We need a dry rotary vane vacuum pump for workshops that hold sheets down on router tables, and for small printing and packaging lines. They're tired of oil mist, so nothing in the air path may be oiled. It should take in at least 140 m³/h of free air and be able to run all day at 250 mbar absolute in a room at up to 40 °C, cooled by air only. The operator has to set the vacuum by hand, anywhere from 30 to 70 kPa below atmosphere. Supply is 400 V, 50 Hz, three-phase. When someone switches it off with a sheet still on the table, it mustn't spin backwards.

It goes into a bay 900 mm long, 450 wide and 500 high. Keep it under 130 kg; it's lifted in with a hoist and should hang level. The suction hose comes from above with a G1 male end. The exhaust pipe has a G1 1/2 male end and leaves toward the motor end. Some customers will bolt it down with M8. The air filter gets blown out every week, so no tools for that, and the vanes have to be checked without taking the motor off. Where the cooling air blows out, no opening may be wider than 12 mm.

Plan on 2,000 a year at about €1,300 each to build, bought parts included. We're a machining and assembly shop and buy our castings in. Our deburring barrel takes parts up to about 300 mm, and we have nobody to file edges by hand.

---

**How much chamber 140 m³/h needs**

Leakage and throttling will cost about a fifth of the swept volume, so I need some 175 m³/h swept. A four-pole motor turns at 1,440 rpm, which makes that 2.0 litres a turn. A two-pole motor would halve the chamber, but the vanes run dry. On a 142 mm bore their tips slide at 10.7 m/s at 1,440 rpm and would slide at twice that.

The bore is 142 mm, the chamber 240 mm long, and the rotor 119.8 mm across on an axis 11 mm off the bore's. The ring that the widest gap sweeps is π(82² − 59.9²) × 240 = 2.36 litres. Less the vanes' own volume and the cells' finite width, about 2.15 litres remain, or 186 m³/h. At 80% that delivers 149 m³/h.

I size everything that sees vacuum for 80 kPa, a little beyond the duty. I estimate 3.2 to 3.5 kW at the shaft, so a standard 4 kW motor fits, with 4,000 / (2π × 24) = 26.5 N m.

**Keeping a 0.1 mm gap under 2.3 kN**

Vacuum can push the rotor sideways with 0.08 × 120 × 240 = 2.3 kN. Hung on the motor's own shaft, the rotor would put that far outside the motor's bearings, and the 0.1 mm sealing line would depend on them. So the rotor has a bearing in each end shield. A belt would add side load, a guard and cost. A pin coupling drives 1:1 instead: six rubber sleeves at 40 mm radius carry 110 N each.

Cylinder, shields and rotor are all cast iron. An aluminium cylinder would be lighter, but over 100 K it would outgrow an iron rotor by 60 × 0.000012 × 100 = 0.07 mm at the sealing line, where the gap is 0.1 mm, and by 0.29 mm in length.

A double-row 3206 bearing locates the rotor 0.1 mm off the drive shield. An NU206 roller bearing at the other end lets the shaft grow. The free end gap is 0.3 mm. Less the 3206's end play of up to 0.04 mm, it takes a rotor 98 K hotter than the cylinder: 240 × 0.000011 × 98 = 0.26 mm. How much hotter the rotor really runs is to be measured. Two dowels return each shield to its place. One stands in a round hole and the other in a slot that points at it, so both hold the sealing gap although their spacing may scatter.

**Vanes deep enough to stay held**

With radial slots, the shaft bore and a 5 mm web leave room for vanes only 34 mm high, and a 22 mm stroke would leave 12 mm held. I move the slots 28 mm off the axis, past the shaft. The vanes are then 50 mm high and keep about half of that in the slot at full stroke. The web to the shaft bore is about 5 mm, thinning to 1.6 mm over the short recess for the shaft's shoulder.

Six graphite vanes need no oil; centrifugal force holds them against the honed bore. The rotor is shrunk onto a C45 shaft on two stepped seats, 41 and 42 mm, so the hot rotor drops freely to its shoulder.

**Getting the heat out**

The cylinder carries nine fins above and nine below. A louvred hood makes a duct of them, and a 248 mm fan on the coupling draws air along them and blows it out at the side. I estimate 0.09 m³/s, which 3.2 kW warms by about 31 K. The outlet has a punched guard with 9.5 mm square openings.

The fan housing also ties motor to pump. It centres on the drive shield at 156 mm and takes the motor's 180 mm spigot and 215 mm bolt circle.

**A filter that opens by hand**

Air enters a manifold on top, passes a paper cartridge in the filter housing and reaches the cylinder. Vacuum pulls the filter cover onto its gasket with about 0.08 × 254 × 164 = 3.3 kN, so four hand knobs are enough. The cover's roof is 5 mm thick, and 4 mm under its decorative grooves. As a simply supported plate it sees about 67 MPa there, well within A380's yield of about 160 MPa and fatigue strength of about 140 MPa. The grooves lie on the compressed face.

At every flat gasketed joint, collars 1.6 mm high stop a 2 mm gasket at 20% squeeze, and the screws bear on metal.

**Setting the vacuum, and stopping**

A throttle in the suction line would starve the table whenever a sheet leaks. A spring-loaded bleed valve takes in room air only once the set vacuum is reached. Its spring, at 4.4 N/mm, is compressed 3 to 23 mm as the cap turns. Over a seat circle of about 40 mm, the valve opens at 11 to 80 kPa. At the weakest setting the disc is fully lifted at about 26 kPa.

At switch-off, air would run back through the pump and turn it. A PTFE disc, 52 mm across, closes six 14 mm holes at the exhaust. Behind it lie two open silencer chambers with nothing to clog, then three copper tubes between aluminium headers, which take the exhaust to its rear port through the fan's air.

**Castings for 2,000 a year**

- **Sand-cast iron:** the cylinder, with its ducts cored in, and the shields. Faces and bores are machined.
- **Gravity die-cast A356:** fan housing, filter housing and manifold. The fan housing is closed at both ends and needs a sand core, which a pressure die can't take.
- **Pressure die-cast A380:** hood, covers, cooler box, fan and bearing cap. These have thin, even walls and draft, and need little machining.
- **Smaller parts:** valve parts are turned, gaskets die-cut, the knobs and the valve's cap moulded.

Filter housing and manifold fit the deburring barrel. The fan housing, 370 mm high, doesn't, so the outer edges of both its ends and the rims of its large bores get a 0.5 mm chamfer on the mill.

The cylinder, 321 mm high, is too large as well, and so are hood and cooler box with their drilled holes. The rotor is ground when it already sits on its 367 mm shaft, so neither its edges nor the shaft's keyway can go into the barrel afterwards. A brush of abrasive nylon in the machine's own spindle breaks all these edges, and the fan housing's smaller ones, in the same clamping except on the rotor. A grinder's spindle holds only its wheel, so the ground rotor goes onto a mill for it. A sprung blade does the far rims of drilled holes. The cylinder has some 5.5 m of edge, counting its holes and the ducts' mouths in the bore, which at 1.5 m a minute takes nearly four minutes more. The cylinder bore's rims and the rotor's edges get only one light pass, or they leak.

Motor, bearings, seals, cartridge, lifting eyes, feet, screws and the exhaust pipe's lagging are bought.

**Order of assembly**

1. Drive shield onto the cylinder, then the rotor from the other end. Gauge the shim, fit the 3206 and clamp it.
2. Roller bearing's inner ring, snap ring, vanes, service shield.
3. Fan housing, fan, coupling, motor, feet.
4. Filter housing, silencer and its guard, manifold, cartridge, cover, cooler and its box, valve.
5. Hood, lifting eyes and rating plate last.

To check the vanes, the front eye, the hood and the service shield come off, helped by two jacking threads. The rollers leave with the shield, and the motor stays.

**Check against the brief**

- **140 m³/h:** about 149 by the sum above; to be tested.
- **250 mbar all day at 40 °C:** to be tested. I expect the cylinder at 75 to 100 K over the room.
- **30 to 70 kPa by hand:** the opening range covers it. Whether the valve passes enough air at the weak end is to be tested.
- **No oil in the air path:** met; graphite and PTFE run dry, and the bearings' grease lies outside the shaft seals.
- **400 V, 50 Hz supply:** met, with the motor in delta.
- **No spinning back:** the non-return disc is there for it; to be tested.
- **Bay:** met, at 805 × 386 × 414 mm over knobs and lifting eye.
- **130 kg:** met, about 116 kg.
- **Hangs level:** met from both eyes, if the hook stands over the centre of mass, about 95 mm behind the front eye. With upright slings the front eye carries about 83 kg of its 340, the rear 33 of its 140. From the front eye alone the pump hangs about 26° motor down.
- **G1 above, G1 1/2 toward the motor end, M8 anchors:** met.
- **Filter without tools, vanes with the motor in place:** met.
- **12 mm openings at the air outlet:** met, 9.5 mm.
- **300 mm barrel, no hand filing:** met. What the barrel can't take is chamfered or brushed on the machine that cuts it, or for the ground rotor on a mill, at the cost of cycle time.
- **€1,300:** not costed. The standard flange motor, direct drive, punched guard and castings near final shape serve it.

Weak spots, of which the first, third and fourth stay open:

- The cooler takes only about 15% off the exhaust's temperature rise, so the exhaust may leave at up to 150 °C. A bare silencer can burn whoever opens the filter, so a punched sheet stands 8 mm off its cover. It stops a hand, but a slim fingertip pushed through one of its 9.5 mm openings can reach the cover. The sheet itself, its two screw heads and the silencer's front end and underside can still be touched; the last two are bare, so they need a guard too, and the sheet needs finer holes or more distance. None of this is drawn yet. Whether the sheet and its screws need more depends on how hot they get. The exhaust pipe is to be lagged with 25 mm of mineral wool, whose outside I estimate at about 20 K over the room. Pushed up to the rear port, it reaches 24 + 25 = 49 mm from the pipe's axis and so covers the hot header's end, whose corners lie √(28² + 38²) = 47 mm out. A metre of it is to come in the box, though it isn't in the model yet, and the installer lags whatever else of the pipe is within reach. The link pipe is out of reach inside the cooler box.
- The feet stand about 206 mm apart, so some 250 N sideways at the top lifts two of them. Their soles are tapped M8 for anchoring. Not everyone will anchor it, but its centre of mass lies 250 × 366 / 1,138 = 80 mm inside the feet's line and 401 − 95 / tan 26° = 206 mm up. So it falls only past about 21°, and the trade usually asks for 10°.
- Two swapped phases reverse the pump and can break vanes, so the installer must check rotation. A phase-sequence relay must also block a reversed start; the design has none so far.
- The filter housing's floor gives a little, so the gasket at the suction port keeps less than its 20% squeeze. How much is left must be worked out, and the 6 mm floor thickened or ribbed if that is too little to seal.

The pump's release waits for these changes, for a measurement of how hot the parts get that hands can still reach, and for the tests and the costing left open above.

design.py (build123d, millimetres) builds the pieces and their assembly, and ends with product, the parts list, where each made piece names the folder of its shop programs. Its other words: bodies: what moves as one, the first standing still; joins: how the copies of a body hold; joints: a tree, each at 0 in the pose drawn; holds_by: the pair that keeps a setting, or hand, or load; flexible: thin and springy; stops: copies that meet at the end of a range; couples: gears, screws, belts and cables; followers: pushed along until they touch; springs: their two ends; order: each copy with the way it comes from, and how far; show: about six seconds of the product at work; set: formed after fitting; yearly: how many are made in a year; spec: the ratings, loads, sizes and flows of such a product. Part 1 of 3:

FILE: design.py
from functools import cache
from math import asin, copysign, cos, degrees, radians, sin, sqrt, tan

from build123d import *


# Threads and stock parts
G1, G1_5, VALVE_THREAD = 33.25, 47.8, 52  # major diameters of ISO 228 G1 and G1 1/2, and of M52 x 1.5
PITCH = {4: 0.7, 5: 0.8, 6: 1, 8: 1.25, 12: 1.75, VALVE_THREAD: 1.5, G1: 2.309, G1_5: 2.309}
CORE = {4: 3.3, 5: 4.2, 6: 5, 8: 6.8, 12: 10.2, VALVE_THREAD: 50.4, G1: 30.75, G1_5: 45.25}
CLEAR = {5: 5.5, 6: 6.6, 8: 9}
HEAD = {5: 8.5, 6: 10, 8: 13, 12: 18}
SOCKET = {4: 3, 5: 4, 6: 5, 8: 6, 12: 10}
CSK_D = 18  # countersink for ISO 10642 M8
KEY_W, KEY_H, KEY_L, KEY_SUNK, KEYWAY_TO = 8, 7, 50, 4, 17.3  # DIN 6885 A
SLIP = 0.02  # off shafts and keys that slide into a hub
GASKET, GAP = 2, 1.6  # rubber sheet, free and squeezed: EPDM and silicone of 40 Shore A, FKM of 60
PAD_COLLAR, COLLAR_PLAY = 16, 0.3  # collars round the screws stand GAP high in each gasket, as its metal stop
PORT_BAND = 4.5  # the port gasket's rings and ties are narrow, so that the screws can squeeze it to the collars
CORD, GLAND_W, GLAND_IN, GLAND_OUT, GLAND_MOUTH = 2.5, 4.5, 44.5, 48.5, 50  # O-rings, and their seat and lead-in at the G1 1/2 ports
DRAFT, DIE_WALL, CAST_WALL = 1, 3.5, 5
SHUT_OFF = 3  # the lean of notches in die-cast walls, where steel shuts on steel
EDGE_BREAK = 0.5
SKIM, STOCK, SAND_STOCK = 0.6, 1.5, 3  # left to machine on pressure die, gravity die and sand castings

# Main places; the rotor's axis runs along y at x = 0
AXIS_Z, BAND_Z, ARCH_Z = 220, 205, 208
BAND_H, STEP, RIB_PITCH = 174, 5, 15  # the ribbed band round cover and hood stands STEP proud
BODY_L, SEAM_X = 264, -101  # the pump's covers, and the seam between filter housing and hood
PORT_Y, SUCTION_Z, EXHAUST_Z, PORT_D = BODY_L / 2, 198, 82, 48  # the cylinder's ports

# Cylinder, about the rotor's axis at its front face
CYL_Y, CYL_L, BORE, OFFSET, BARREL_WALL = 56, 240, 142, 11, 9  # it sweeps 2.15 litres a turn
FLANGE_D, FLANGE_T, BOLT_R, BOLT_TAP = 198, 26, 90, 15
DOWEL_D, DOWEL_SEAT, DOWEL_L, DOWEL_IN = 6, 5.99, 20, 10
DOWEL_SLOT = (7, DOWEL_D + SLIP)  # each shield's second hole is long toward the first; both dowels hold the sealing gap
FIN_T, FIN_PITCH, FIN_COUNT, FIN_TIPS, ARM_W = 5, 18, 9, (-150, 125), 16  # the fins nearly reach the hood, which is their duct
FIN_L, FIN_R = 162, 116  # behind FIN_L they fall to FIN_R, to enter the fan housing
DUCT_W, DUCT_H, DUCT_WALL, PAD_W, PAD_X, PAD_T = 60, 16, 8, 102, SEAM_X + GAP, 25
SUCTION_DUCT = [(-92, -47), (-69, -47), (-69, 30), (-40, 30), (-40, 69), (-92, 52)]
EXHAUST_DUCT = [(-30, -24), (-60, -24), (-60, -56), (-92, -78), (-92, -163), (-64, -163), (-62, -112), (-30, -88)]  # it opens at a volume ratio of 2.3
DUCT_SHELL = [(-96, -169), (-56, -169), (-53, -117), (-23, -94), (-21, 0), (-36, 80), (-96, 60), (-99, 0)]
CUT_OFF_X = 70  # the suction groove ends here, half a cell before the largest
PAD_SCREWS = [(side * 41, z) for side in (-1, 1) for z in (EXHAUST_Z, 260)]
FOOT_D, FOOT_H, FOOT_PLATE, FOOT_STUD, FOOT_NUT = 40, 30, 2, 10, 8
LEG, LEG_Y, LEG_SLOT, BAR_T = (18, 24), 200, (31, 32), 8
LEGS, FRONT_FEET = ([(OFFSET + side * x, LEG_Y) for side in (-1, 1)] for x in (75, 103))
REAR_FEET, SOLE_FROM, SOLE_L = [(side * 105, 449) for side in (-1, 1)], 84, 45
EYE_AT, EYE_RING, EYE_WIRE, EYE_COLLAR, EYE_SHANK, EYE_HOLE = (-25, 224, 359), 54, 12, 30, 20.5, 37  # DIN 580 M12

# Shields, rotor and bearings
SHIELD_T, SPOT_Z, SPOT_D, GRIP_D, GRIP_L, HUB_D, HUB_H, DRIVE_HUB_H = 14, 12, 14, 196, 6, 94, 29, 37
SEAL_IN, SEAL_OUT, SEAL_PRESS, SEAL_W, SEAL_Z = 40, 52, 0.09, 7, 4  # ISO 16589; the PTFE lips point outward
BEARING_IN, BEARING_OUT, BEARING_W, SHIM_T = 30, 62, 23.8, 1  # the double-row 3206 locates the rotor, with under 0.04 of end play
ROLLER_W, RACEWAY = 16, 37.5  # the NU206 lets the shaft grow; shield, seal and rollers draw off over its inner ring
CAP_SCREW_R, CAP_D, CAP_H, CAP_T, RING_T = 39, 70, 15, 4, 4
POST_R, POST_W, POST_H, SPIGOT_D, SPIGOT_H = 89, 20, 44, 156, 4  # the spigot's bore is the fan's eye
NIP = 0.2  # the locating bearing stands proud of its hub, so that the ring clamps it
SEAL_GAP, END_GAP, FREE_GAP = 0.1, 0.1, 0.3  # the shim is gauged for END_GAP before the bearing goes on; the rotor grows into FREE_GAP
ROTOR_D, ROTOR_L = BORE - 2 * OFFSET - 2 * SEAL_GAP, CYL_L - END_GAP - FREE_GAP
ROTOR_BORES, SHRINK_FIT, SHOULDER_D, SHOULDER_L = (41, 42), 0.04, 48, 8  # stepped seats: the hot rotor drops freely to the shoulder
VANES, VANE_H, VANE_T, VANE_BEVEL = 6, 50, 3.9, 30
SLOT_W, SLOT_OFF, SLOT_ROOT = 4, 28, 2.5
SHAFT_D, JOURNAL, SEAT_L = 28, BEARING_IN + 0.01, 50
SHAFT_FROM, SHAFT_TO, KEY_AT, CENTRE, END_TAP = -HUB_H - 5, 333, 304, 4, 24
SNAP_WIRE, SNAP_GAP, SNAP_AT = 2, 4, -HUB_H - 1  # DIN 7993 A30, before the NU206's inner ring

# Coupling and fan
COUPLING_D, COUPLING_T, BOSS_D, NOSE_D, NOSE_L, COUPLING_GAP = 110, 16, 50, 39, 12, 7
FAN_HUB_Y, MOTOR_HUB_L, SET_SCREW_Z, WASHER_RECESS = CYL_Y + CYL_L + DRIVE_HUB_H, 60, 22, (36, 15)
PINS, PIN_R, PIN_D, SLEEVE_D, SLEEVE_L, SLEEVE_HOLE, SLEEVE_MOUTH = 6, 40, 10, 20, 20, 20.5, 24
FAN_D, FAN_T, BLADES, BLADE_L, BLADE_H = 248, 4, 10, 54, 34

# Fan housing, cooler box and cooler
HOUSING_Y, HOUSING_L, HOUSING_W, HOUSING_H, ARCH_R = BODY_L + 1, 208, 282, 370, 1060
ROOF_T, END_T, SIDE_T, DISH_D, DISH_DEEP = 7, 9, 12, 244, CYL_Y + CYL_L + POST_H - HOUSING_Y
AIR_WINDOW_H, FAN_WINDOW_H, GUIDE_Y, GUIDE_OUT = 156, 256, 95, 66
BOX_DEEP, SIDE_COVER_DEEP, BOX_SCREWS = 85, 10, (100, 304)
RECESS_D, RECESS_H = 11.5, 6.5  # for M6 heads
WINDOW, RIVETS, RIVET_HOLE = (154, 250), (168, 132), 4.1
GUARD, GUARD_T, MESH, MESH_PITCH, MESH_COUNT = (184, 280), 1, 9.5, 11, (14, 23)
COOLER_X, COOLER_Y, COOLER_H = -169, 409, 240
TUBE_D, TUBE_WALL, TUBE_PITCH, TUBE_SEAT, TUBE_RING = 22, 1, 30, 26, 32  # seat and ring: from the gallery's axis
TUBE_GROOVE, TUBE_LEAD, TUBE_FLOAT = (26, 3.5), (0.6, 2), 0.4  # the tubes ride in their O-rings, and grow into TUBE_FLOAT at each end
TUBE_L, LINK_Z = COOLER_H - 2 * (TUBE_SEAT + TUBE_FLOAT), ARCH_Z - COOLER_H / 2
HEADER_L, HEADER_MID, HEADER_W, HEADER_TOP, GALLERY_L, HEADER_TAP = 126, 68, 56, 38, 109, 24
HEADER_HOLES = [(18, 31), (118, 31), (118, -17)]  # three M8 through the block bear a pipe fitter's wrench
PLUG_BORE, PLUG_PLAY, PLUG_MOUTH, PLUG_RING, PLUG_GROOVE = 40, 0.6, 42, (33, 4), (33.6, 5.5)  # the link pipe floats on a thick O-ring
PLUG_Z, LINK_D, LINK_NECK = COOLER_Y - HEADER_MID - BODY_L + 4.5, 44, 30
FINS, FIN_SHEET, FIN_STEP, FIN_SIZE, FIN_SHIFT = 27, 0.3, 6, (58, 88), -8

# Motor: IEC 112M B5
MOTOR_Y, MOTOR_D, MOTOR_L, COWL_L = HOUSING_Y + HOUSING_L, 230, 332, 86
MOTOR_FLANGE, MOTOR_FLANGE_T, MOTOR_SPIGOT, MOTOR_BOLT_R, MOTOR_END = 250, 13, 180, 107.5, 60
MOTOR_SEAT, MOTOR_SHOULDER = MOTOR_SPIGOT + 0.1, 35
REAR_EYE_AT, REAR_EYE_SHANK = (0, 112, -85), 13  # DIN 580 M8 on the motor; slung from both eyes, the pump hangs level
FAN_HUB_L = MOTOR_Y - MOTOR_HUB_L - COUPLING_GAP - FAN_HUB_Y  # with the motor's hub home on its shaft's shoulder

# Filter housing and covers, seen from the left about the band's middle
FILTER_DEEP, COVER_H, LOW_COVER_H, LOW_COVER_BOSS, LOW_H = 91.4, 26, 22, 15, 72
FLOOR_T, COVER_T = 6, 5  # both bear the vacuum
COLLAR_STOCK = 2 * STOCK
KNOB_D, KNOB_H, KNOB_BOLT_Z = 38, 11, 2.5
KNOBS = [(side * 98, y) for side in (-1, 1) for y in (65, -38)]
LOW_AT = (-STEP / 2, EXHAUST_Z - BAND_Z)
LOW_SCREWS = [(LOW_AT[0] + side * 86, LOW_AT[1]) for side in (-1, 1)]  # put in from behind, before and behind the cylinder's fins
CARTRIDGE_D, CARTRIDGE_BORE, END_SEAL, CARTRIDGE_L = 130, 88, 8, FILTER_DEEP + GAP + COVER_H - COVER_T - FLOOR_T
MANDREL_H, CONE_H = 70, 9  # ribs carry the cartridge past its middle, and the cover's cone centres its end
TRANSFER_Z, TRANSFER = 35, (54, 26)  # slot from the manifold
CHECK_D, CHECK_T, CHECK_SEAT, CHECK_HOLE, CHECK_R, CHECK_STEM, CHECK_LIFT = 52, 3, 10, 14, 16.5, 20, 8
GUIDE_BORE, GUIDE_D = 8.2, 10.8
BAFFLE_X = -56  # it parts the silencer's two open chambers
PLATE, PLATE_T, PLATE_AT = (70, 42), 0.5, (-147, 259)
DIMPLE_D, DIMPLE_AT = 7, (-108, 61)
SILENCER_GUARD, SILENCER_MESH, GUARD_AIR = (252, 68), (22, 6), 8  # it stands GUARD_AIR off the hot cover

# Manifold, about the middle of its foot, and its valve
MANIFOLD_AT, MANIFOLD_W, MANIFOLD_L, LEAN = (-129, (BODY_L + STEP) / 2, BAND_Z + BAND_H / 2 + GAP), 54, BODY_L - STEP, 24
MANIFOLD_SCREWS, MANIFOLD_SEAT = [(20, (i - 1.5) * 78) for i in range(4)], 64
UNDER_SCREWS, UNDER_TAP = [(-16.5, y) for y in (-59, 78)], 10  # from the filter chamber, to squeeze the gasket's outer edge
INLET_AT, INLET_SPOT, INLET_PAD, INLET_TAP = (28, -82, 68), 44, 16, 21  # ISO 1179-1 port G1, spot-faced for a bonded seal
PORT_WALL, PORT_TAP = 15, 19
VALVE_UP, VALVE_HEX, HEX_T, NIPPLE_BORE, NIPPLE_TOP = 38, 60, 6, 38, 15
VALVE_D, VALVE_L, VALVE_CAP_D, VALVE_TOP, SKIRT_Z = 62, 56, 56, 75, 55.5
LOCK_Z = 13
CROWN_D, CROWN_SLOT, RELIEF_W = 44, 24, 2.5
BUSH_HEX, BUSH_L, BUSH_BARE, BUSH_IN, BUSH_GROOVE = 12, 17, 6, 8, (9.5, 12, 14)
SEAT_Z, SEAT_D, BRIDGE, EASE, TIGHTEN = 28, 39, (40, 47), 8, 12  # the cap screws in by EASE and out by TIGHTEN
INTAKE, INTAKE_R, INTAKE_Z, INTAKE_DEEP = (44, 14), 5, 37.5, 22  # room air enters by a window in the body's back
STEM_D, DISC_D, DISC_T, DISC_TAIL, DISC_LIFT, SPRING_Z, PLATE_Z = 6, 42, 2.5, 3, 4.5, -20.5, -22.1
DISC_HUB, DISC_CUP = 13.5, (11, 11)  # the hub centres the spring, and the spindle's collar sinks into the cup
CROWN_TOP, BUSH_Z = SEAT_Z - DISC_T - DISC_LIFT, BRIDGE[1] + EASE
VALVE_SPRING, CHECK_SPRING = (2, 18, SEAT_Z - DISC_T - SPRING_Z), (0.8, 13, CHECK_STEM - CHECK_T)  # wire, outside, fitted

# Hood, seen from the front about the band's middle
HOOD_L, HOOD_X, HOOD_H, HOOD_R, CROWN_X, BAND_T = BODY_L - STEP, 151, 322, 1090, -65, 4
HOOD_DRAFT = 0.6  # its walls and ribs taper toward the front
LOUVRES, LOUVRE_H, LOUVRE_X = 10, 8.6, (-76, 45)
BROW_Y, BROW_X, BROW_FALL = 28, -55, 0.4  # the roof's front strip falls away from BROW_X by this angle
VENTS, VENT, VENTS_AT = 11, (10.5, 54), (35, -165, 222)  # more air for the lower fins, from beneath
HOOD_SCREWS = [(x, side * y) for x, y in ((-62, 145), (133, 126)) for side in (-1, 1)]

UP = (Align.CENTER, Align.CENTER, Align.MIN)


def slope(length, angle=DRAFT):
    return length * tan(radians(angle))


def ring(radius, count, start=0):
    return [(radius * cos(radians(start + i * 360 / count)), radius * sin(radians(start + i * 360 / count))) for i in range(count)]


def grid(pitch, count):
    return [((i - (count[0] - 1) / 2) * pitch[0], (j - (count[1] - 1) / 2) * pitch[1]) for i in range(count[0]) for j in range(count[1])]


def facing(way, x=0, y=0, z=0):
    """A frame whose z looks to the front, back, left, right, up or down."""
    x_dir, z_dir = {"front": ((1, 0, 0), (0, -1, 0)), "back": ((1, 0, 0), (0, 1, 0)), "left": ((0, -1, 0), (-1, 0, 0)),
                    "right": ((0, 1, 0), (1, 0, 0)), "up": ((1, 0, 0), (0, 0, 1)), "down": ((1, 0, 0), (0, 0, -1))}[way]
    return Plane((x, y, z), x_dir, z_dir).location


def on(frame, points, z=0):
    return [frame * Pos(x, y, z) for x, y in points]


def drafted(outline, z0, z1, draft=DRAFT):
    """The outline at z0, narrowing toward z1."""
    with BuildPart() as block:
        extrude(outline, amount=abs(z1 - z0), taper=draft)
        if z1 < z0:
            mirror(about=Plane.XY, mode=Mode.REPLACE)
    return Pos(0, 0, z0) * block.part


def pad(size, radius, z0, z1, at=(0, 0), draft=DRAFT):
    with BuildSketch() as outline, Locations(at):
        RectangleRounded(*size, radius) if radius else Rectangle(*size)
    return drafted(outline.sketch, z0, z1, draft)


def eased(solid, radius, end=-1):
    """Rounds the edges of its upper end, or with end=0 of its lower."""
    return solid.fillet(radius, solid.edges().group_by(Axis.Z)[end])


def turned(*points):
    with BuildPart() as solid:
        with BuildSketch(Plane.XZ):
            Polygon(*points, align=None)
        revolve(axis=Axis.Z)
    return solid.part


def tube(inside, outside, z0, z1):
    return turned((inside / 2, z0), (outside / 2, z0), (outside / 2, z1), (inside / 2, z1))


def boss(d, z0, z1, draft=DRAFT):
    """A round boss that is d across at its tip, z1."""
    return turned((0, z0), (d / 2 + slope(abs(z1 - z0), draft), z0), (d / 2, z1), (0, z1))


def put(solid, places, mode=Mode.ADD):
    add([place * solid for place in places], mode=mode)


def cut(*solids):
    add(solids, mode=Mode.SUBTRACT)


def bore(places, d, depth):
    put(tube(0, d, -depth, 0), places, Mode.SUBTRACT)


def drill(places, d, depth):
    put(turned((0, 0), (d / 2, 0), (d / 2, -depth), (0, -depth - slope(d / 2, 20))), places, Mode.SUBTRACT)


def tap(places, size, depth):
    drill(places, CORE[size], depth + 3 * PITCH[size])
    bore(places, size, depth)


def lead_in(places, mouth, angle=30):
    put(turned((0, 0), (mouth / 2, 0), (mouth / 2 - slope(4, angle), -4), (0, -4)), places, Mode.SUBTRACT)


def sealed_port(place, drilled, tapped):
    """ISO 228 G1 1/2, with a seat for an O-ring."""
    for d, depth in ((CORE[G1_5], drilled), (G1_5, tapped), (GLAND_OUT, GLAND_W)):
        cut(place * tube(0, d, -depth, 1))
    lead_in([place * Pos(Z=1)], GLAND_MOUTH + slope(2, 30))


HERE = Location()
SHIELD_SCREWS, DOWELS, JACK_HOLES = ring(BOLT_R, 8, 22.5), ring(BOLT_R, 2, 90), ring(BOLT_R, 2)
CAP_SCREWS, POSTS, MOTOR_BOLTS = ring(CAP_SCREW_R, 3, 30), ring(POST_R, 4, 45), ring(MOTOR_BOLT_R, 4, 45)
PIN_HOLES, FAN_SCREWS = ring(PIN_R, PINS), ring(PIN_R, 3, 30)
SIDE_SCREWS, RIVET_HOLES = grid(BOX_SCREWS, (2, 2)), grid(RIVETS, (2, 3))
TUBES = [(0, HEADER_MID + i * TUBE_PITCH) for i in (-1, 0, 1)]
HEADER_SCREWS = [(side * (HEADER_MID - y), side * (z - COOLER_H / 2)) for side in (1, -1) for y, z in HEADER_HOLES]
FLOOR_SCREWS = [(x, z - BAND_Z) for x, z in PAD_SCREWS]
CHECK_HOLES = [(x, y + LOW_AT[1]) for x, y in ring(CHECK_R, 6)]
TOP_SCREWS, UNDER_HOLES = ([(PORT_Y - MANIFOLD_AT[1] - y, BAND_H / 2, SEAM_X - MANIFOLD_AT[0] - x) for x, y in row] for row in (MANIFOLD_SCREWS, UNDER_SCREWS))
CEILING_SCREWS = [facing("front", x, y - CAST_WALL - slope(FILTER_DEEP + COLLAR_STOCK + HEAD[5] / 2 - z), z) for x, y, z in UNDER_HOLES]
OUTLET = facing("left", -BODY_L / 2, LINK_Z - BAND_Z, SEAM_X - COOLER_X)
MOTOR_EYE = facing("back", *REAR_EYE_AT) * Rot(0, 0, 90)
VALVE_PORT = Pos(-MANIFOLD_W / 2, INLET_AT[1]) * Rot(0, LEAN + DRAFT, 0) * facing("left", z=VALVE_UP)


# ---- Pumping chamber

def slab(outline, y0, y1):
    """A wall across the cylinder's axis, drafted up and down from the parting."""
    lean = slope(200)
    with BuildPart() as wall:
        with BuildSketch(Plane.YZ):
            Polygon((y0, 0), (y0 + lean, -200), (y1 - lean, -200), (y1, 0), (y1 - lean, 200), (y0 + lean, 200), align=None)
        extrude(amount=200, both=True)
        extrude(Plane.XZ * outline, amount=300, both=True, mode=Mode.INTERSECT)
    return wall.part


def upright(x, width, low, high):
    """A bar of the cylinder's outline that is `width` wide at its further tip."""
    half = width / 2 + slope(max(high, -low))
    with BuildSketch() as bar:
        Polygon(*[(x + side * (half - slope(abs(z))), z) for side in (1, -1) for z in (low, 0, high)[::side]], align=None)
        fillet([v for v in bar.vertices() if abs(v.Y) > 1], 2)
    return bar.sketch


def cylinder_ducts():
    with BuildPart() as ducts:
        with BuildSketch(Plane.XZ.offset(CYL_Y - PORT_Y)) as outline:
            with Locations((OFFSET, 0)):
                Circle(BORE / 2 + DUCT_H)
            with Locations((CUT_OFF_X, SUCTION_DUCT[2][1])):
                Rectangle(BORE, BORE, align=(Align.MAX, Align.MIN), mode=Mode.INTERSECT)
            Polygon(*SUCTION_DUCT, align=None)
            Polygon(*EXHAUST_DUCT, align=None)
            fillet(outline.vertices(), 4)
        extrude(amount=DUCT_W / 2, both=True)
    return ducts.part


@cache
def cylinder_pattern():
    port, low, high = PORT_Y - CYL_Y, DUCT_SHELL[0][1], DUCT_SHELL[-2][1]
    with BuildSketch() as barrel:
        with Locations((OFFSET, 0)):
            Circle(BORE / 2 + BARREL_WALL)
        for x, _ in grid((FIN_PITCH, 0), (FIN_COUNT, 1)):
            add(upright(OFFSET + x, FIN_T, *FIN_TIPS))
        fillet([v for v in barrel.vertices() if abs(v.Y) > 1 and v.distance_to((OFFSET, 0)) < BORE / 2 + BARREL_WALL + 1], 3)
    with BuildSketch() as flange:
        Circle(FLANGE_D / 2)
    with BuildSketch() as arms:  # they carry the hood
        for x, z in HOOD_SCREWS[1::2]:
            add(upright(x, ARM_W - 2, *(BAND_Z - AXIS_Z + side * (z + ARM_W / 2) for side in (-1, 1))))
        Rectangle(HOOD_SCREWS[-1][0], 3 * ARM_W, align=(Align.MIN, Align.CENTER))
    with BuildSketch() as shell:
        with Locations((OFFSET, 0)):
            Circle(BORE / 2 + DUCT_H + DUCT_WALL)
        split(bisect_by=Plane.ZX)
        Polygon(*DUCT_SHELL, align=None)
    with BuildPart() as pattern:
        add(slab(barrel.sketch, ARM_W / 2, CYL_L - FLANGE_T / 2))
        cut(facing("back") * turned((FIN_R, FIN_L), (2 * FIN_R, FIN_L - slope(FIN_R, 15)), (2 * FIN_R, CYL_L), (FIN_R, CYL_L)))
        add(slab(upright(108, 48, -146, 116), ARM_W / 2, 20))  # a web shuts the way past the fins
        add(slab(flange.sketch, -SAND_STOCK - 2, FLANGE_T))
        add(slab(flange.sketch, CYL_L - FLANGE_T, CYL_L + SAND_STOCK + 2))
        add(slab(arms.sketch, -SAND_STOCK - 2, ARM_W))
        add(slab(shell.sketch, port - DUCT_W / 2 - DUCT_WALL - 1, port + DUCT_W / 2 + DUCT_WALL + 1))
        add(slab(upright(PAD_X + PAD_T / 2 - 2, PAD_T, low, high), port - PAD_W / 2 - 2, port + PAD_W / 2 + 2))
        put(pad(LEG, 4, FOOT_H + BAR_T - AXIS_Z - SAND_STOCK, 0, draft=-DRAFT), on(Pos(0, -CYL_Y), LEGS))
        put(boss(2 * FIN_PITCH, 0, EYE_AT[2] - AXIS_Z + SAND_STOCK), on(Pos(0, -CYL_Y), [EYE_AT[:2]]))
    return pattern.part


def make_cylinder():
    own = Pos(0, -CYL_Y, -AXIS_Z)
    with BuildPart() as cylinder:
        add(cylinder_pattern())
        cut(cylinder_ducts())
        with Locations((PAD_X, 0, FOOT_H + BAR_T - AXIS_Z)):  # five machined faces
            Box(300, CYL_L, EYE_AT[2] - FOOT_H - BAR_T, align=Align.MIN, mode=Mode.INTERSECT)
        bore([facing("front", OFFSET)], BORE, CYL_L)
        for end in (facing("front"), facing("back", y=CYL_L)):
            tap(on(end, SHIELD_SCREWS), 8, BOLT_TAP)
            bore(on(end, DOWELS), DOWEL_SEAT, DOWEL_IN + 2)
        bore(on(facing("front", z=BAND_Z - AXIS_Z), HOOD_SCREWS), 6, ARM_W)
        ports = own * facing("left", PAD_X, PORT_Y)
        bore(on(ports, [(0, SUCTION_Z), (0, EXHAUST_Z)]), PORT_D, 2 * DUCT_WALL)
        tap(on(ports, PAD_SCREWS), 8, BOLT_TAP)
        tap([own * facing("down", x, y, FOOT_H + BAR_T) for x, y in LEGS], 8, BOLT_TAP)
        tap([own * Pos(EYE_AT)], 12, EYE_SHANK + 3.5)
    return cylinder.part


def make_foot_bar():
    with BuildPart() as bar:
        with BuildSketch(), Locations((OFFSET, 0)):
            SlotCenterToCenter(FRONT_FEET[1][0] - FRONT_FEET[0][0], FOOT_D)
        extrude(amount=BAR_T)
        bore(on(Pos(0, -LEG_Y), LEGS, BAR_T), CLEAR[8], BAR_T)
        bore(on(Pos(0, -LEG_Y), FRONT_FEET, BAR_T), 8, BAR_T)
    return bar.part


def bearing_seat(drive):
    """The heights of a bearing's two faces over its shield's running face."""
    return (DRIVE_HUB_H - BEARING_W, DRIVE_HUB_H) if drive else (HUB_H - ROLLER_W, HUB_H)


def shield_casting(drive):
    rim, hub, top = FLANGE_D / 2, HUB_D / 2, bearing_seat(drive)[1] + SAND_STOCK
    with BuildPart() as casting:
        add(turned((0, -SAND_STOCK), (rim + 0.6, -SAND_STOCK), (rim, SHIELD_T), (hub + 0.6, SHIELD_T), (hub, top),
                   (SEAL_OUT / 2 - 2, top), (SEAL_OUT / 2 - 4, SHIELD_T - 4), (0, SHIELD_T - 4)))
        fillet(casting.edges().filter_by(GeomType.CIRCLE).filter_by_position(Axis.Z, SHIELD_T, SHIELD_T), 3)
        if drive:  # posts hold the fan housing off, so that air passes over the bearing
            put(pad((POST_W + 8, POST_W), 8, SHIELD_T - 1, POST_H + SPIGOT_H + 2, (POST_R - 4.5, 0), 2), PolarLocations(0, 4, 45))
        put(pad((rim - hub - 6, 9), 3, SHIELD_T - 1, SHIELD_T + 9, ((rim + hub) / 2 - 8, 0), 3), PolarLocations(0, 4, 45))
    return casting.part


def shield(drive):
    web, top = bearing_seat(drive)
    with BuildPart() as part:
        add(shield_casting(drive))
        split(bisect_by=Plane.XY)
        cut(tube(GRIP_D, FLANGE_D + 4, 0, GRIP_L), tube(0, HUB_D + 4, top - NIP * drive, POST_H))
        for d, floor in ((SEAL_IN + 1, 0), (SEAL_OUT, SEAL_Z), (BEARING_OUT, web)):
            cut(tube(0, d, floor, top))
        bore(on(HERE, SHIELD_SCREWS, SHIELD_T), CLEAR[8], SHIELD_T)
        bore(on(HERE, SHIELD_SCREWS, SHIELD_T), SPOT_D, SHIELD_T - SPOT_Z)
        bore(on(HERE, DOWELS[:1], SHIELD_T), DOWEL_D, SHIELD_T)
        with BuildSketch(), Locations(DOWELS[1]):
            SlotOverall(*DOWEL_SLOT, rotation=90)
        extrude(amount=SHIELD_T, mode=Mode.SUBTRACT)
        tap(on(HERE, CAP_SCREWS, top), 6, 14)
        if drive:
            cut(tube(SPIGOT_D, FLANGE_D, POST_H, 2 * POST_H))
            split(bisect_by=Plane.XY.offset(POST_H + SPIGOT_H), keep=Keep.BOTTOM)
            tap(on(HERE, POSTS, POST_H), 8, 18)
        else:
            bore(on(HERE, JACK_HOLES, SHIELD_T), 8, SHIELD_T)
    return part.part


def make_drive_shield():
    return shield(drive=True)


def make_service_shield():
    return shield(drive=False)


def rotor_mouth():
    """The recess for the shaft's shoulder, and the lead-in to the bore."""
    recess, seat = SHOULDER_D / 2 + 0.5, ROTOR_BORES[1] / 2
    return [(recess, 0), (recess, SHOULDER_L), (seat + 1, SHOULDER_L), (seat, SHOULDER_L + 2)]


def make_rotor():
    with BuildPart() as rotor:
        with BuildSketch():
            Circle(ROTOR_D / 2)
            Circle(ROTOR_BORES[0] / 2, mode=Mode.SUBTRACT)
            with PolarLocations(0, VANES), Locations((SLOT_ROOT, SLOT_OFF)):
                Rectangle(ROTOR_D, SLOT_W, align=(Align.MIN, Align.CENTER), mode=Mode.SUBTRACT)
        extrude(amount=ROTOR_L)
        cut(tube(0, ROTOR_BORES[1], 0, ROTOR_L - SEAT_L), turned((0, 0), *rotor_mouth(), (0, SHOULDER_L + 2)))
    return rotor.part


def make_vane():
    half = VANE_T / 2
    with BuildPart() as vane:
        with BuildSketch():
            Polygon((0, -half), (VANE_H, -half), (VANE_H - slope(VANE_T, VANE_BEVEL), half), (0, half), align=None)
        extrude(amount=ROTOR_L)
    return vane.part


def vane_root(angle):
    """How far along its slot a vane's root lies when its tip touches the bore."""
    x, y = OFFSET * cos(radians(angle)), -OFFSET * sin(radians(angle))
    return min(x + sqrt((BORE / 2)**2 - (SLOT_OFF - VANE_T / 2 + t - y)**2) + slope(t, VANE_BEVEL) for t in (0, VANE_T)) - VANE_H


def shaft_steps():
    """Diameter and far end of each step, from the service end."""
    first, second = (d + SHRINK_FIT for d in ROTOR_BORES)
    web, top = bearing_seat(drive=True)
    return [(JOURNAL, ROLLER_W - HUB_H), (SEAL_IN, 1), (first, SEAT_L), (ROTOR_BORES[0] - 0.5, CYL_L - SEAT_L), (second, CYL_L - END_GAP - SHOULDER_L),
            (SHOULDER_D, CYL_L - 1), (SEAL_IN, CYL_L + web - SHIM_T), (JOURNAL, CYL_L + top - 1), (SHAFT_D - SLIP, SHAFT_TO)]


def shaft_profile(chamfer=0.5):
    steps = shaft_steps()
    points = [(JOURNAL / 2 - chamfer, SHAFT_FROM), (JOURNAL / 2, SHAFT_FROM + chamfer)]
    for (d, z), (then, _) in zip(steps, steps[1:]):
        small, large, way = min(d, then) / 2, max(d, then) / 2, 1 if then > d else -1
        shoulder = [(large - chamfer, z)] if large - small > 1.2 * chamfer else []
        points += [(small, z), *shoulder, (large, z + way * 2 * chamfer)][::way]
    return points + [(small, SHAFT_TO - chamfer), (small - chamfer, SHAFT_TO)]


def make_shaft():
    with BuildPart() as shaft:
        add(turned((0, SHAFT_FROM + CENTRE), (slope(CENTRE, 30), SHAFT_FROM), *shaft_profile(), (0, SHAFT_TO)))
        with BuildSketch(Plane.YZ.offset(SHAFT_D / 2 - KEY_SUNK)), Locations((0, KEY_AT)):
            SlotOverall(KEY_L, KEY_W, rotation=90)
        extrude(amount=KEY_H, mode=Mode.SUBTRACT)
        cut(Pos(Z=SNAP_AT) * Torus(BEARING_IN / 2 + 0.1, SNAP_WIRE / 2 + 0.1))
        tap([Pos(0, 0, SHAFT_TO)], 12, END_TAP)
    return shaft.part


def cap_casting():
    with BuildPart() as cap:
        add(boss(HUB_D, -SKIM, CAP_T, 2))
        add(boss(CAP_D, CAP_T, CAP_H, 2))
        for angle in range(0, 360, 15):
            if (angle - 15) % 120 > 30:
                add(Rot(0, 0, angle) * pad((15, 3), 1, CAP_T, CAP_H - 1, (HUB_D / 2 - 8, 0), 2))
        put(boss(12, CAP_H, CAP_T, 3), on(HERE, CAP_SCREWS), Mode.SUBTRACT)
        cut(boss(SEAL_OUT + 2, -SKIM, CAP_H - DIE_WALL, 3))  # holds the rollers' grease
    return cap.part


def make_bearing_cap():
    with BuildPart() as cap:
        add(cap_casting())
        split(bisect_by=Plane.XY)
        bore(on(HERE, CAP_SCREWS, CAP_T), CLEAR[6], CAP_T)
    return cap.part


def make_bearing_ring():
    with BuildPart() as clamp:
        add(tube(SEAL_OUT + 2, HUB_D + 2, 0, RING_T))
        bore(on(HERE, CAP_SCREWS, RING_T), CLEAR[6], RING_T)
    return clamp.part


# ---- Coupling and fan

def hub(length):
    with BuildPart() as part:
        add(tube(SHAFT_D, BOSS_D, 0, length))
        add(tube(SHAFT_D, COUPLING_D, length - COUPLING_T, length))
        chamfer([e for e in part.edges().filter_by(GeomType.CIRCLE) if e.radius > BOSS_D], 1)
        Box(KEYWAY_TO, KEY_W, length, align=(Align.MIN, Align.CENTER, Align.MIN), mode=Mode.SUBTRACT)
    return part.part


def make_fan_hub():
    with BuildPart() as part:
        add(hub(FAN_HUB_L))
        cut(tube(NOSE_D, BOSS_D, 0, NOSE_L))  # the nose clamps the bearing's inner ring
        bore([Pos(Z=FAN_HUB_L)], *WASHER_RECESS)
        bore(on(HERE, PIN_HOLES, FAN_HUB_L), 8, COUPLING_T)
        bore(on(HERE, FAN_SCREWS, FAN_HUB_L), 6, COUPLING_T)
    return part.part


def make_motor_hub():
    with BuildPart() as part:
        add(hub(MOTOR_HUB_L))
        bore(on(HERE, PIN_HOLES, MOTOR_HUB_L), SLEEVE_HOLE, COUPLING_T)
        lead_in(on(HERE, PIN_HOLES, MOTOR_HUB_L), SLEEVE_MOUTH, 45)
        bore([facing("right", BOSS_D / 2, 0, SET_SCREW_Z)], 8, BOSS_D / 2)
    return part.part


def make_sleeve():
    return tube(PIN_D, SLEEVE_D, 0, SLEEVE_L)


def fan_casting():
    with BuildPart() as fan:
        add(boss(FAN_D, 0, FAN_T, 2))
        put(pad((BLADE_L, DIE_WALL), 1.2, FAN_T, FAN_T + BLADE_H, ((FAN_D - BLADE_L) / 2 - 1, 0)), PolarLocations(0, BLADES))
        cut(boss(BOSS_D - 0.85, 0, FAN_T, 2))
    return fan.part


def make_fan():
    with BuildPart() as fan:
        add(fan_casting())
        cut(tube(0, BOSS_D + 0.1, 0, FAN_T))
        bore(on(facing("down"), FAN_SCREWS), CLEAR[6], FAN_T)
    return fan.part


# ---- Fan housing and cooler

def arch(height, radius, x0, x1, crown=0):
    """The outline between two like arcs, from x0 to x1."""
    with BuildSketch() as outline:
        with Locations(((x0 + x1) / 2, 0)):
            Rectangle(x1 - x0, 2 * height)
        for side in (-1, 1):
            with Locations((crown, side * (radius - height / 2))):
                Circle(radius, mode=Mode.INTERSECT)
    return outline.sketch


@cache
def fan_housing_room():
    """The sand core, as far as the side faces."""
    half, drop, back = HOUSING_W / 2, ARCH_Z - AXIS_Z, HOUSING_L - END_T
    with BuildPart() as room:
        extrude(facing("back", 0, END_T, drop) * arch(HOUSING_H - 2 * ROOF_T, ARCH_R, SIDE_T - half, half - SIDE_T), amount=back - END_T)
        fillet(room.edges().filter_by(Axis.Y), 6)
        put(boss(DISH_D + 2 * ROOF_T - 2, 0, DISH_DEEP + END_T), [facing("back")], Mode.SUBTRACT)
        put(boss(26, 0, 11, 10), on(facing("front", y=back), MOTOR_BOLTS), Mode.SUBTRACT)
        put(boss(FOOT_D + 12, -8, 11, 10), on(Pos(0, -HOUSING_Y, FOOT_H - AXIS_Z), REAR_FEET), Mode.SUBTRACT)
    return room.part


def fan_housing_windows(reach):
    half, back = HOUSING_W / 2, HOUSING_L - END_T
    spans = [("left", -half, ARCH_Z - AXIS_Z, END_T, GUIDE_Y - 6, AIR_WINDOW_H), ("left", -half, ARCH_Z - AXIS_Z, GUIDE_Y + 6, back, AIR_WINDOW_H),
             ("right", half, 0, END_T, back, FAN_WINDOW_H)]
    return [facing(way, x, (y0 + y1) / 2, z) * pad((y1 - y0, high), 8, -SIDE_T, reach) for way, x, z, y0, y1, high in spans]


def fan_housing_dish(reach):
    """Room for the cylinder's end, and the fan's eye."""
    with BuildPart() as dish:
        add([eased(boss(DISH_D - 2, -reach, DISH_DEEP - STOCK), 4), boss(SPIGOT_D - 4, 0, DISH_DEEP + END_T)])
    return facing("back") * dish.part


@cache
def fan_housing_casting():
    half, drop, crown = HOUSING_W / 2, ARCH_Z - AXIS_Z, STOCK + slope(HOUSING_W / 2)
    with BuildPart() as casting:
        with BuildSketch():
            Polygon((-half, -STOCK), (0, -crown), (half, -STOCK), (half, HOUSING_L + STOCK), (0, HOUSING_L + crown), (-half, HOUSING_L + STOCK), align=None)
        extrude(amount=HOUSING_H, both=True)
        extrude(facing("back", z=drop) * arch(HOUSING_H, ARCH_R, -half, half), amount=2 * HOUSING_L, both=True, mode=Mode.INTERSECT)
        add(facing("left", -half, GUIDE_Y, drop) * pad((ROOF_T, AIR_WINDOW_H - 4), 3, 0, GUIDE_OUT))  # parts the cooler's air from the free outlet
        cut(fan_housing_room(), *fan_housing_windows(1))
        cut(fan_housing_dish(10))
        cut(facing("back") * tube(0, MOTOR_SPIGOT - 4, HOUSING_L - END_T, HOUSING_L + 10))
    return casting.part


def make_fan_housing():
    half, drop = HOUSING_W / 2, ARCH_Z - AXIS_Z
    with BuildPart() as housing:
        add(fan_housing_casting())
        Box(600, HOUSING_L, 600, align=(Align.CENTER, Align.MIN, Align.CENTER), mode=Mode.INTERSECT)
        bore([facing("front")], FLANGE_D, DISH_DEEP)
        bore([facing("front")], SPIGOT_D, DISH_DEEP + END_T)
        floor = on(facing("back", y=DISH_DEEP + END_T), POSTS)
        bore(floor, CLEAR[8], END_T)
        put(turned((0, 0), (CSK_D / 2, 0), (0, -CSK_D / 2)), floor, Mode.SUBTRACT)
        bore([facing("back", y=HOUSING_L)], MOTOR_SEAT, END_T)  # IEC 60072 flange FF215
        bore(on(facing("back", y=HOUSING_L), MOTOR_BOLTS), 12, 22)
        for way, x in (("left", -half), ("right", half)):
            bore(on(facing(way, x, HOUSING_L / 2, drop), SIDE_SCREWS), 6, SIDE_T)
        bore(on(facing("left", -half, COOLER_Y - HOUSING_Y, drop), HEADER_SCREWS), 8, SIDE_T)
        soles = [(side * (SOLE_FROM + FOOT_D), AXIS_Z - FOOT_H / 2) for side in (-1, 1)]
        put(pad((2 * FOOT_D + 20, FOOT_H), 10, -SOLE_L, 0, draft=0), on(facing("back", y=HOUSING_L), soles), Mode.SUBTRACT)
        chamfer([edge for end in (0, -1) for edge in housing.faces().sort_by(Axis.Y)[end].outer_wire().edges()], EDGE_BREAK)
        for way, y, d in (("front", 0, DISH_D - 2 + slope(2 * (DISH_DEEP - STOCK))), ("front", DISH_DEEP, SPIGOT_D), ("back", DISH_DEEP + END_T, SPIGOT_D),
                          ("front", HOUSING_L - END_T, MOTOR_SEAT), ("back", HOUSING_L, MOTOR_SEAT)):
            lead_in([facing(way, y=y)], d + 2 * EDGE_BREAK, 45)
        put(tube(0, 8, 0, BOLT_TAP), on(Pos(0, -HOUSING_Y, FOOT_H - AXIS_Z), REAR_FEET), Mode.SUBTRACT)
    return housing.part


def side_body(depth, wall=0):
    """The fan housing's arch, carried on sideways along z."""
    with BuildPart() as body:
        add(pad((HOUSING_L - 2 * wall, 2 * HOUSING_H), 0, 0, depth - wall))
        extrude(Plane.ZY * arch(HOUSING_H - 2 * wall, ARCH_R, -1, depth + 1, -HOUSING_W / 2), amount=HOUSING_L, both=True, mode=Mode.INTERSECT)
        fillet([e for e in body.edges() if e.center().Z > 1], 1 if wall else 2.5)
    return body.part


def side_room(depth):
    with BuildPart() as room:
        add(side_body(depth, DIE_WALL))
        cut(*[pad((18, 21), 8.5, depth, depth - RECESS_H - DIE_WALL, (x, y + copysign(1.5, y)), 2) for x, y in SIDE_SCREWS])
    return room.part


def side_shell(depth):
    seat = depth - RECESS_H
    with BuildPart() as shell:
        add(side_body(depth))
        cut(side_room(depth))
        put(boss(RECESS_D, depth, seat, 2), on(HERE, SIDE_SCREWS), Mode.SUBTRACT)
        put(boss(CLEAR[6], seat, seat - DIE_WALL, 3), on(HERE, SIDE_SCREWS), Mode.SUBTRACT)
    return shell.part


def make_side_cover():
    return side_shell(SIDE_COVER_DEEP)


def cooler_box_notches():
    """For the link pipe in front and the exhaust behind"""
    high = HEADER_W / 2 + HEADER_TOP
    notches = [(LINK_D + 8, (HOUSING_L / 2, -COOLER_H / 2)), (high + 8, (-HOUSING_L / 2, (COOLER_H + HEADER_W - high) / 2))]
    return [pad((20, width), 0, 0, HEADER_W + 1, at, SHUT_OFF) for width, at in notches]


def cooler_box_casting():
    with BuildPart() as box:
        add(side_shell(BOX_DEEP))
        cut(pad(WINDOW, 2, BOX_DEEP, BOX_DEEP - DIE_WALL, draft=3), *cooler_box_notches())
    return box.part


def make_cooler_box():
    with BuildPart() as box:
        add(cooler_box_casting())
        bore(on(HERE, RIVET_HOLES, BOX_DEEP), RIVET_HOLE, DIE_WALL)
    return box.part


def punched(size, openings, holes, d):
    """A sheet with square openings, and holes d across."""
    squares = [Pos(at) * Wire.make_rect(MESH, MESH) for at in openings]
    circles = [Pos(at) * Wire.make_circle(d / 2) for at in holes]
    with BuildPart() as sheet:
        extrude(Face(Wire.make_rect(*size), squares + circles), amount=GUARD_T, dir=(0, 0, 1))
    return sheet.part


def make_guard():
    return punched(GUARD, grid((MESH_PITCH, MESH_PITCH), MESH_COUNT), RIVET_HOLES, RIVET_HOLE)


def header_section():
    half = HEADER_W / 2
    return [(-half, 10 - half), (10 - half, -half), (half, -half), (half, HEADER_TOP), (-half, HEADER_TOP)]


def make_header():
    with BuildPart() as header:
        with BuildSketch(Plane.XZ):
            Polygon(*header_section(), align=None)
        extrude(amount=-HEADER_L)
        sealed_port(facing("front"), GALLERY_L, HEADER_TAP)
        bore(on(HERE, TUBES, HEADER_TOP), TUBE_D - 2 * TUBE_WALL, HEADER_TOP / 2)
        bore(on(HERE, TUBES, HEADER_TOP), TUBE_D + 0.2, HEADER_TOP - TUBE_SEAT)
        bore(on(HERE, TUBES, TUBE_RING + TUBE_GROOVE[1] / 2), *TUBE_GROOVE)
        bore([facing("right", HEADER_W / 2, *place) for place in HEADER_HOLES], CLEAR[8], HEADER_W)
    return header.part


def make_cooler_tube():
    r, (taper, lead) = TUBE_D / 2, TUBE_LEAD
    return turned((r - TUBE_WALL, 0), (r - taper, 0), (r, lead), (r, TUBE_L - lead), (r - taper, TUBE_L), (r - TUBE_WALL, TUBE_L))


def make_fin_stack():
    height = (FINS - 1) * FIN_STEP + FIN_SHEET
    with BuildPart() as stack:
        with Locations((FIN_SHIFT, 0)):
            Box(*FIN_SIZE, height, align=UP)
            with Locations([(0, 0, FIN_SHEET + i * FIN_STEP) for i in range(FINS - 1)]):
                Box(FIN_SIZE[0], FIN_SIZE[1] - 2 * FIN_SHEET, FIN_STEP - FIN_SHEET, align=UP, mode=Mode.SUBTRACT)
        bore(on(Pos(0, -HEADER_MID), TUBES, height), TUBE_D + 0.1, height)
    return stack.part


def stud_end():
    """A G1 1/2 thread and the neck for its O-ring, under a shoulder at z = 0."""
    return [(G1_5 / 2 - 1.5, -PORT_WALL), (G1_5 / 2, 1.5 - PORT_WALL), (G1_5 / 2, -GLAND_W), (GLAND_IN / 2, -GLAND_W), (GLAND_IN / 2, 0)]


def link_pipe_profile():
    """From the thread's tip to the end that plugs into the silencer."""
    rim, r, plug, root, half = HEADER_W / 2 - 0.5, LINK_D / 2, PLUG_BORE / 2 - PLUG_PLAY, PLUG_GROOVE[0] / 2, PLUG_GROOVE[1] / 2
    return [*stud_end(), (rim, 0), (rim, 5), (r, 5), (r, PLUG_Z - 9), (plug, PLUG_Z - 9),
            (plug, PLUG_Z - half), (root, PLUG_Z - half), (root, PLUG_Z + half), (plug, PLUG_Z + half), (plug, PLUG_Z + 5), (plug - 1, PLUG_Z + 6)]


def link_pipe_bore():
    return [(NIPPLE_BORE / 2, -PORT_WALL), (NIPPLE_BORE / 2, PLUG_Z - 30), (LINK_NECK / 2, PLUG_Z - 5)]


def make_link_pipe():
    outside = link_pipe_profile()
    return turned(*link_pipe_bore()[::-1], *outside, (LINK_NECK / 2, outside[-1][1]))


# ---- Filter housing, with the silencer under it

def room_outline(size, at, wall, bosses):
    """bosses: place, diameter, and the way of the rib that ties each to a wall."""
    with BuildSketch() as room:
        with Locations(at):
            Rectangle(size[0] - 2 * wall[0], size[1] - 2 * wall[1])
        for place, boss_d, angle in bosses:
            with Locations(Location(place, angle)):
                Circle(boss_d / 2, mode=Mode.SUBTRACT)
                Rectangle(40, 4, align=(Align.MIN, Align.CENTER), mode=Mode.SUBTRACT)
        fillet(room.vertices(), 4)
    return room.sketch


def filter_room():
    return room_outline((BODY_L, BAND_H), (0, 0), (CAST_WALL, CAST_WALL), [(place, 20, 180 * (place[0] < 0)) for place in KNOBS])


def silencer_room(boss_d=17):
    return room_outline((BODY_L - STEP, LOW_H), LOW_AT, (CAST_WALL + 2, CAST_WALL), [(place, boss_d, -90) for place in LOW_SCREWS] + [((BAFFLE_X, LOW_AT[1]), 8, 90)])


@cache
def filter_housing_casting():
    with BuildSketch() as outline:
        with Locations((0, -BAND_H / 2)):
            Rectangle(BODY_L, BAND_H + STOCK + COLLAR_STOCK, align=(Align.CENTER, Align.MIN))
        with Locations(LOW_AT):
            Rectangle(BODY_L - STEP, LOW_H)
        fillet(outline.vertices().group_by(Axis.Y)[0], 3)
    with BuildPart() as casting:
        add(drafted(outline.sketch, FILTER_DEEP + COLLAR_STOCK, -COLLAR_STOCK))
        cut(*[eased(drafted(room, FILTER_DEEP + COLLAR_STOCK, FLOOR_T), 1.5, 0) for room in (filter_room(), silencer_room())])
        add([pad((14, 20), 5, 0, z + 7, (x, y - 11), 2) for x, y, z in TOP_SCREWS])
        add(Pos(0, LOW_AT[1]) * boss(CHECK_D, 0, CHECK_SEAT + STOCK, 5))
        with Locations((0, SUCTION_Z - BAND_Z)):
            add([Rot(0, 0, angle) * pad((16, 7), 2.5, FLOOR_T, FLOOR_T + MANDREL_H, (CARTRIDGE_BORE / 2 - 8.2, 0)) for angle in range(45, 360, 90)])
            cut(boss(PORT_D, FLOOR_T, -COLLAR_STOCK, 3))
    return casting.part


def make_filter_housing():
    with BuildPart() as milled:  # three faces, and the collars left on them
        with Locations((0, BAND_H / 2)):
            Box(400, 400, FILTER_DEEP, align=(Align.CENTER, Align.MAX, Align.MIN))
        put(tube(0, PAD_COLLAR, -GAP, 0), on(HERE, FLOOR_SCREWS))
        put(tube(0, HEAD[8], 0, GAP), on(HERE, KNOBS, FILTER_DEEP))
        put(tube(0, HEAD[6], 0, GAP), on(HERE, LOW_SCREWS, FILTER_DEEP))
        put(tube(0, HEAD[5], 0, GAP), [facing("back", *place) for place in TOP_SCREWS + UNDER_HOLES])
    with BuildPart() as housing:
        add(filter_housing_casting())
        add(milled.part, mode=Mode.INTERSECT)
        cut(Pos(0, LOW_AT[1]) * tube(0, CHECK_D + 2, CHECK_SEAT, 2 * CHECK_SEAT))
        bore(on(HERE, CHECK_HOLES, CHECK_SEAT), CHECK_HOLE, CHECK_SEAT)
        bore([Pos(0, LOW_AT[1], CHECK_SEAT)], 6, CHECK_SEAT)
        bore(on(HERE, FLOOR_SCREWS, FLOOR_T), CLEAR[8], FLOOR_T + GAP)
        tap(on(HERE, KNOBS, FILTER_DEEP + GAP), 8, 20)
        bore(on(HERE, LOW_SCREWS, FILTER_DEEP + GAP), CLEAR[6], FILTER_DEEP)
        bore(on(HERE, LOW_SCREWS, 4), 12, 4)
        tap([facing("back", x, y + GAP, z) for x, y, z in TOP_SCREWS], 5, 13.5)
        bore([facing("back", x, y + GAP, z) for x, y, z in UNDER_HOLES], CLEAR[5], 2 * CAST_WALL)
        with BuildSketch(Plane(facing("back", 0, BAND_H / 2, TRANSFER_Z))):
            RectangleRounded(*TRANSFER, 9)
        extrude(amount=-2 * CAST_WALL, mode=Mode.SUBTRACT)
        bore([OUTLET], PLUG_BORE, 2 * CAST_WALL)
        lead_in([OUTLET], PLUG_MOUTH)
        bore([facing("right", BODY_L / 2 - STEP, *DIMPLE_AT)], DIMPLE_D, 2)
    return housing.part


def lid(size, at, room, height, roof=DIE_WALL):
    with BuildPart() as part:
        add(pad(size, 4, -SKIM, height, at))
        fillet(part.edges().group_by(Axis.Z)[-1], 3)
        cut(eased(drafted(room, -SKIM, height - roof, 1.5), 1.5))
    return part.part


def cover_cone():
    r, roof = CARTRIDGE_BORE / 2 - 0.5, COVER_H - COVER_T
    return Pos(0, SUCTION_Z - BAND_Z) * turned((r - 5.5, roof), (r, roof), (r - 3, roof - CONE_H), (r - 5, roof - CONE_H))


def filter_cover_casting():
    with BuildPart() as cover:
        add([lid((BODY_L, BAND_H), (0, 0), filter_room(), COVER_H, COVER_T), cover_cone()])
        with BuildSketch(Plane.YZ), Locations((0, COVER_H)), GridLocations(RIB_PITCH, 1, 11, 1):
            Polygon((-1.2, 0), (-0.4, -1), (0.4, -1), (1.2, 0), align=None)
        extrude(amount=BODY_L, both=True, mode=Mode.SUBTRACT)
        cut(Pos(0, -RIB_PITCH / 2) * boss(5, COVER_H, COVER_H - 0.6, 30))
        put(boss(CLEAR[8] - 0.4, -SKIM, COVER_H), on(HERE, KNOBS), Mode.SUBTRACT)
    return cover.part


def make_filter_cover():
    with BuildPart() as cover:
        add(filter_cover_casting())
        split(bisect_by=Plane.XY)
    return cover.part


def silencer_cover_casting():
    with BuildPart() as cover:
        add(lid((BODY_L - STEP, LOW_H - 1), LOW_AT, silencer_room(LOW_COVER_BOSS), LOW_COVER_H))
        put(boss(12, LOW_COVER_H - 1, LOW_COVER_H + GUARD_AIR), on(HERE, LOW_SCREWS))  # they carry the guard
        put(boss(3.4, -SKIM, 16, 2), on(HERE, LOW_SCREWS), Mode.SUBTRACT)
    return cover.part


def make_silencer_cover():
    with BuildPart() as cover:
        add(silencer_cover_casting())
        split(bisect_by=Plane.XY)
        tap([facing("down", *place) for place in LOW_SCREWS], 6, 13)
        tap(on(HERE, LOW_SCREWS, LOW_COVER_H + GUARD_AIR), 5, 8)
    return cover.part


def make_silencer_guard():
    holes = [(x - LOW_AT[0], 0) for x, _ in LOW_SCREWS]
    openings = [(x, y) for x, y in grid((MESH_PITCH, MESH_PITCH), SILENCER_MESH) if abs(abs(x) - holes[1][0]) > 12]  # whole sheet round the screws
    return punched(SILENCER_GUARD, openings, holes, CLEAR[5])


def gasket(size, at, opening, holes):
    with BuildPart() as sheet:
        with BuildSketch():
            with Locations(at):
                RectangleRounded(size[0] - 1, size[1] - 1, 3)
            add(opening, mode=Mode.SUBTRACT)
            for places, d in holes:
                with Locations(places):
                    Circle(d / 2, mode=Mode.SUBTRACT)
        extrude(amount=GASKET)
    return sheet.part


def make_filter_gasket():
    return gasket((BODY_L, BAND_H), (0, 0), filter_room(), [(KNOBS, HEAD[8] + COLLAR_PLAY)])


def make_silencer_gasket():
    return gasket((BODY_L - STEP, LOW_H), LOW_AT, silencer_room(), [(LOW_SCREWS, HEAD[6] + COLLAR_PLAY)])

def make_port_gasket():
    suction, exhaust = ports = [(0, SUCTION_Z - BAND_Z), (0, EXHAUST_Z - BAND_Z)]
    holes = [(ports, PORT_D), (FLOOR_SCREWS, PAD_COLLAR + COLLAR_PLAY)]
    with BuildPart() as sheet:
        with BuildSketch() as outline:
            for end in (exhaust, *FLOOR_SCREWS[1::2]):
                SlotCenterPoint((Vector(suction) + end) / 2, end, PORT_BAND)
            for places, d in holes:
                with Locations(places):
                    Circle(d / 2 + PORT_BAND)
            fillet(outline.vertices(), 2)
        extrude(amount=GASKET)
        for places, d in holes:
            bore(on(HERE, places, GASKET), d, GASKET)
    return sheet.part


def make_manifold_gasket():
    with BuildSketch() as slot, Locations((SEAM_X - TRANSFER_Z - MANIFOLD_AT[0], PORT_Y - MANIFOLD_AT[1])):
        RectangleRounded(*TRANSFER[::-1], 9)
    return gasket((MANIFOLD_W + 1, MANIFOLD_L), (0.5, 0), slot.sketch, [(MANIFOLD_SCREWS + UNDER_SCREWS, HEAD[5] + COLLAR_PLAY)])
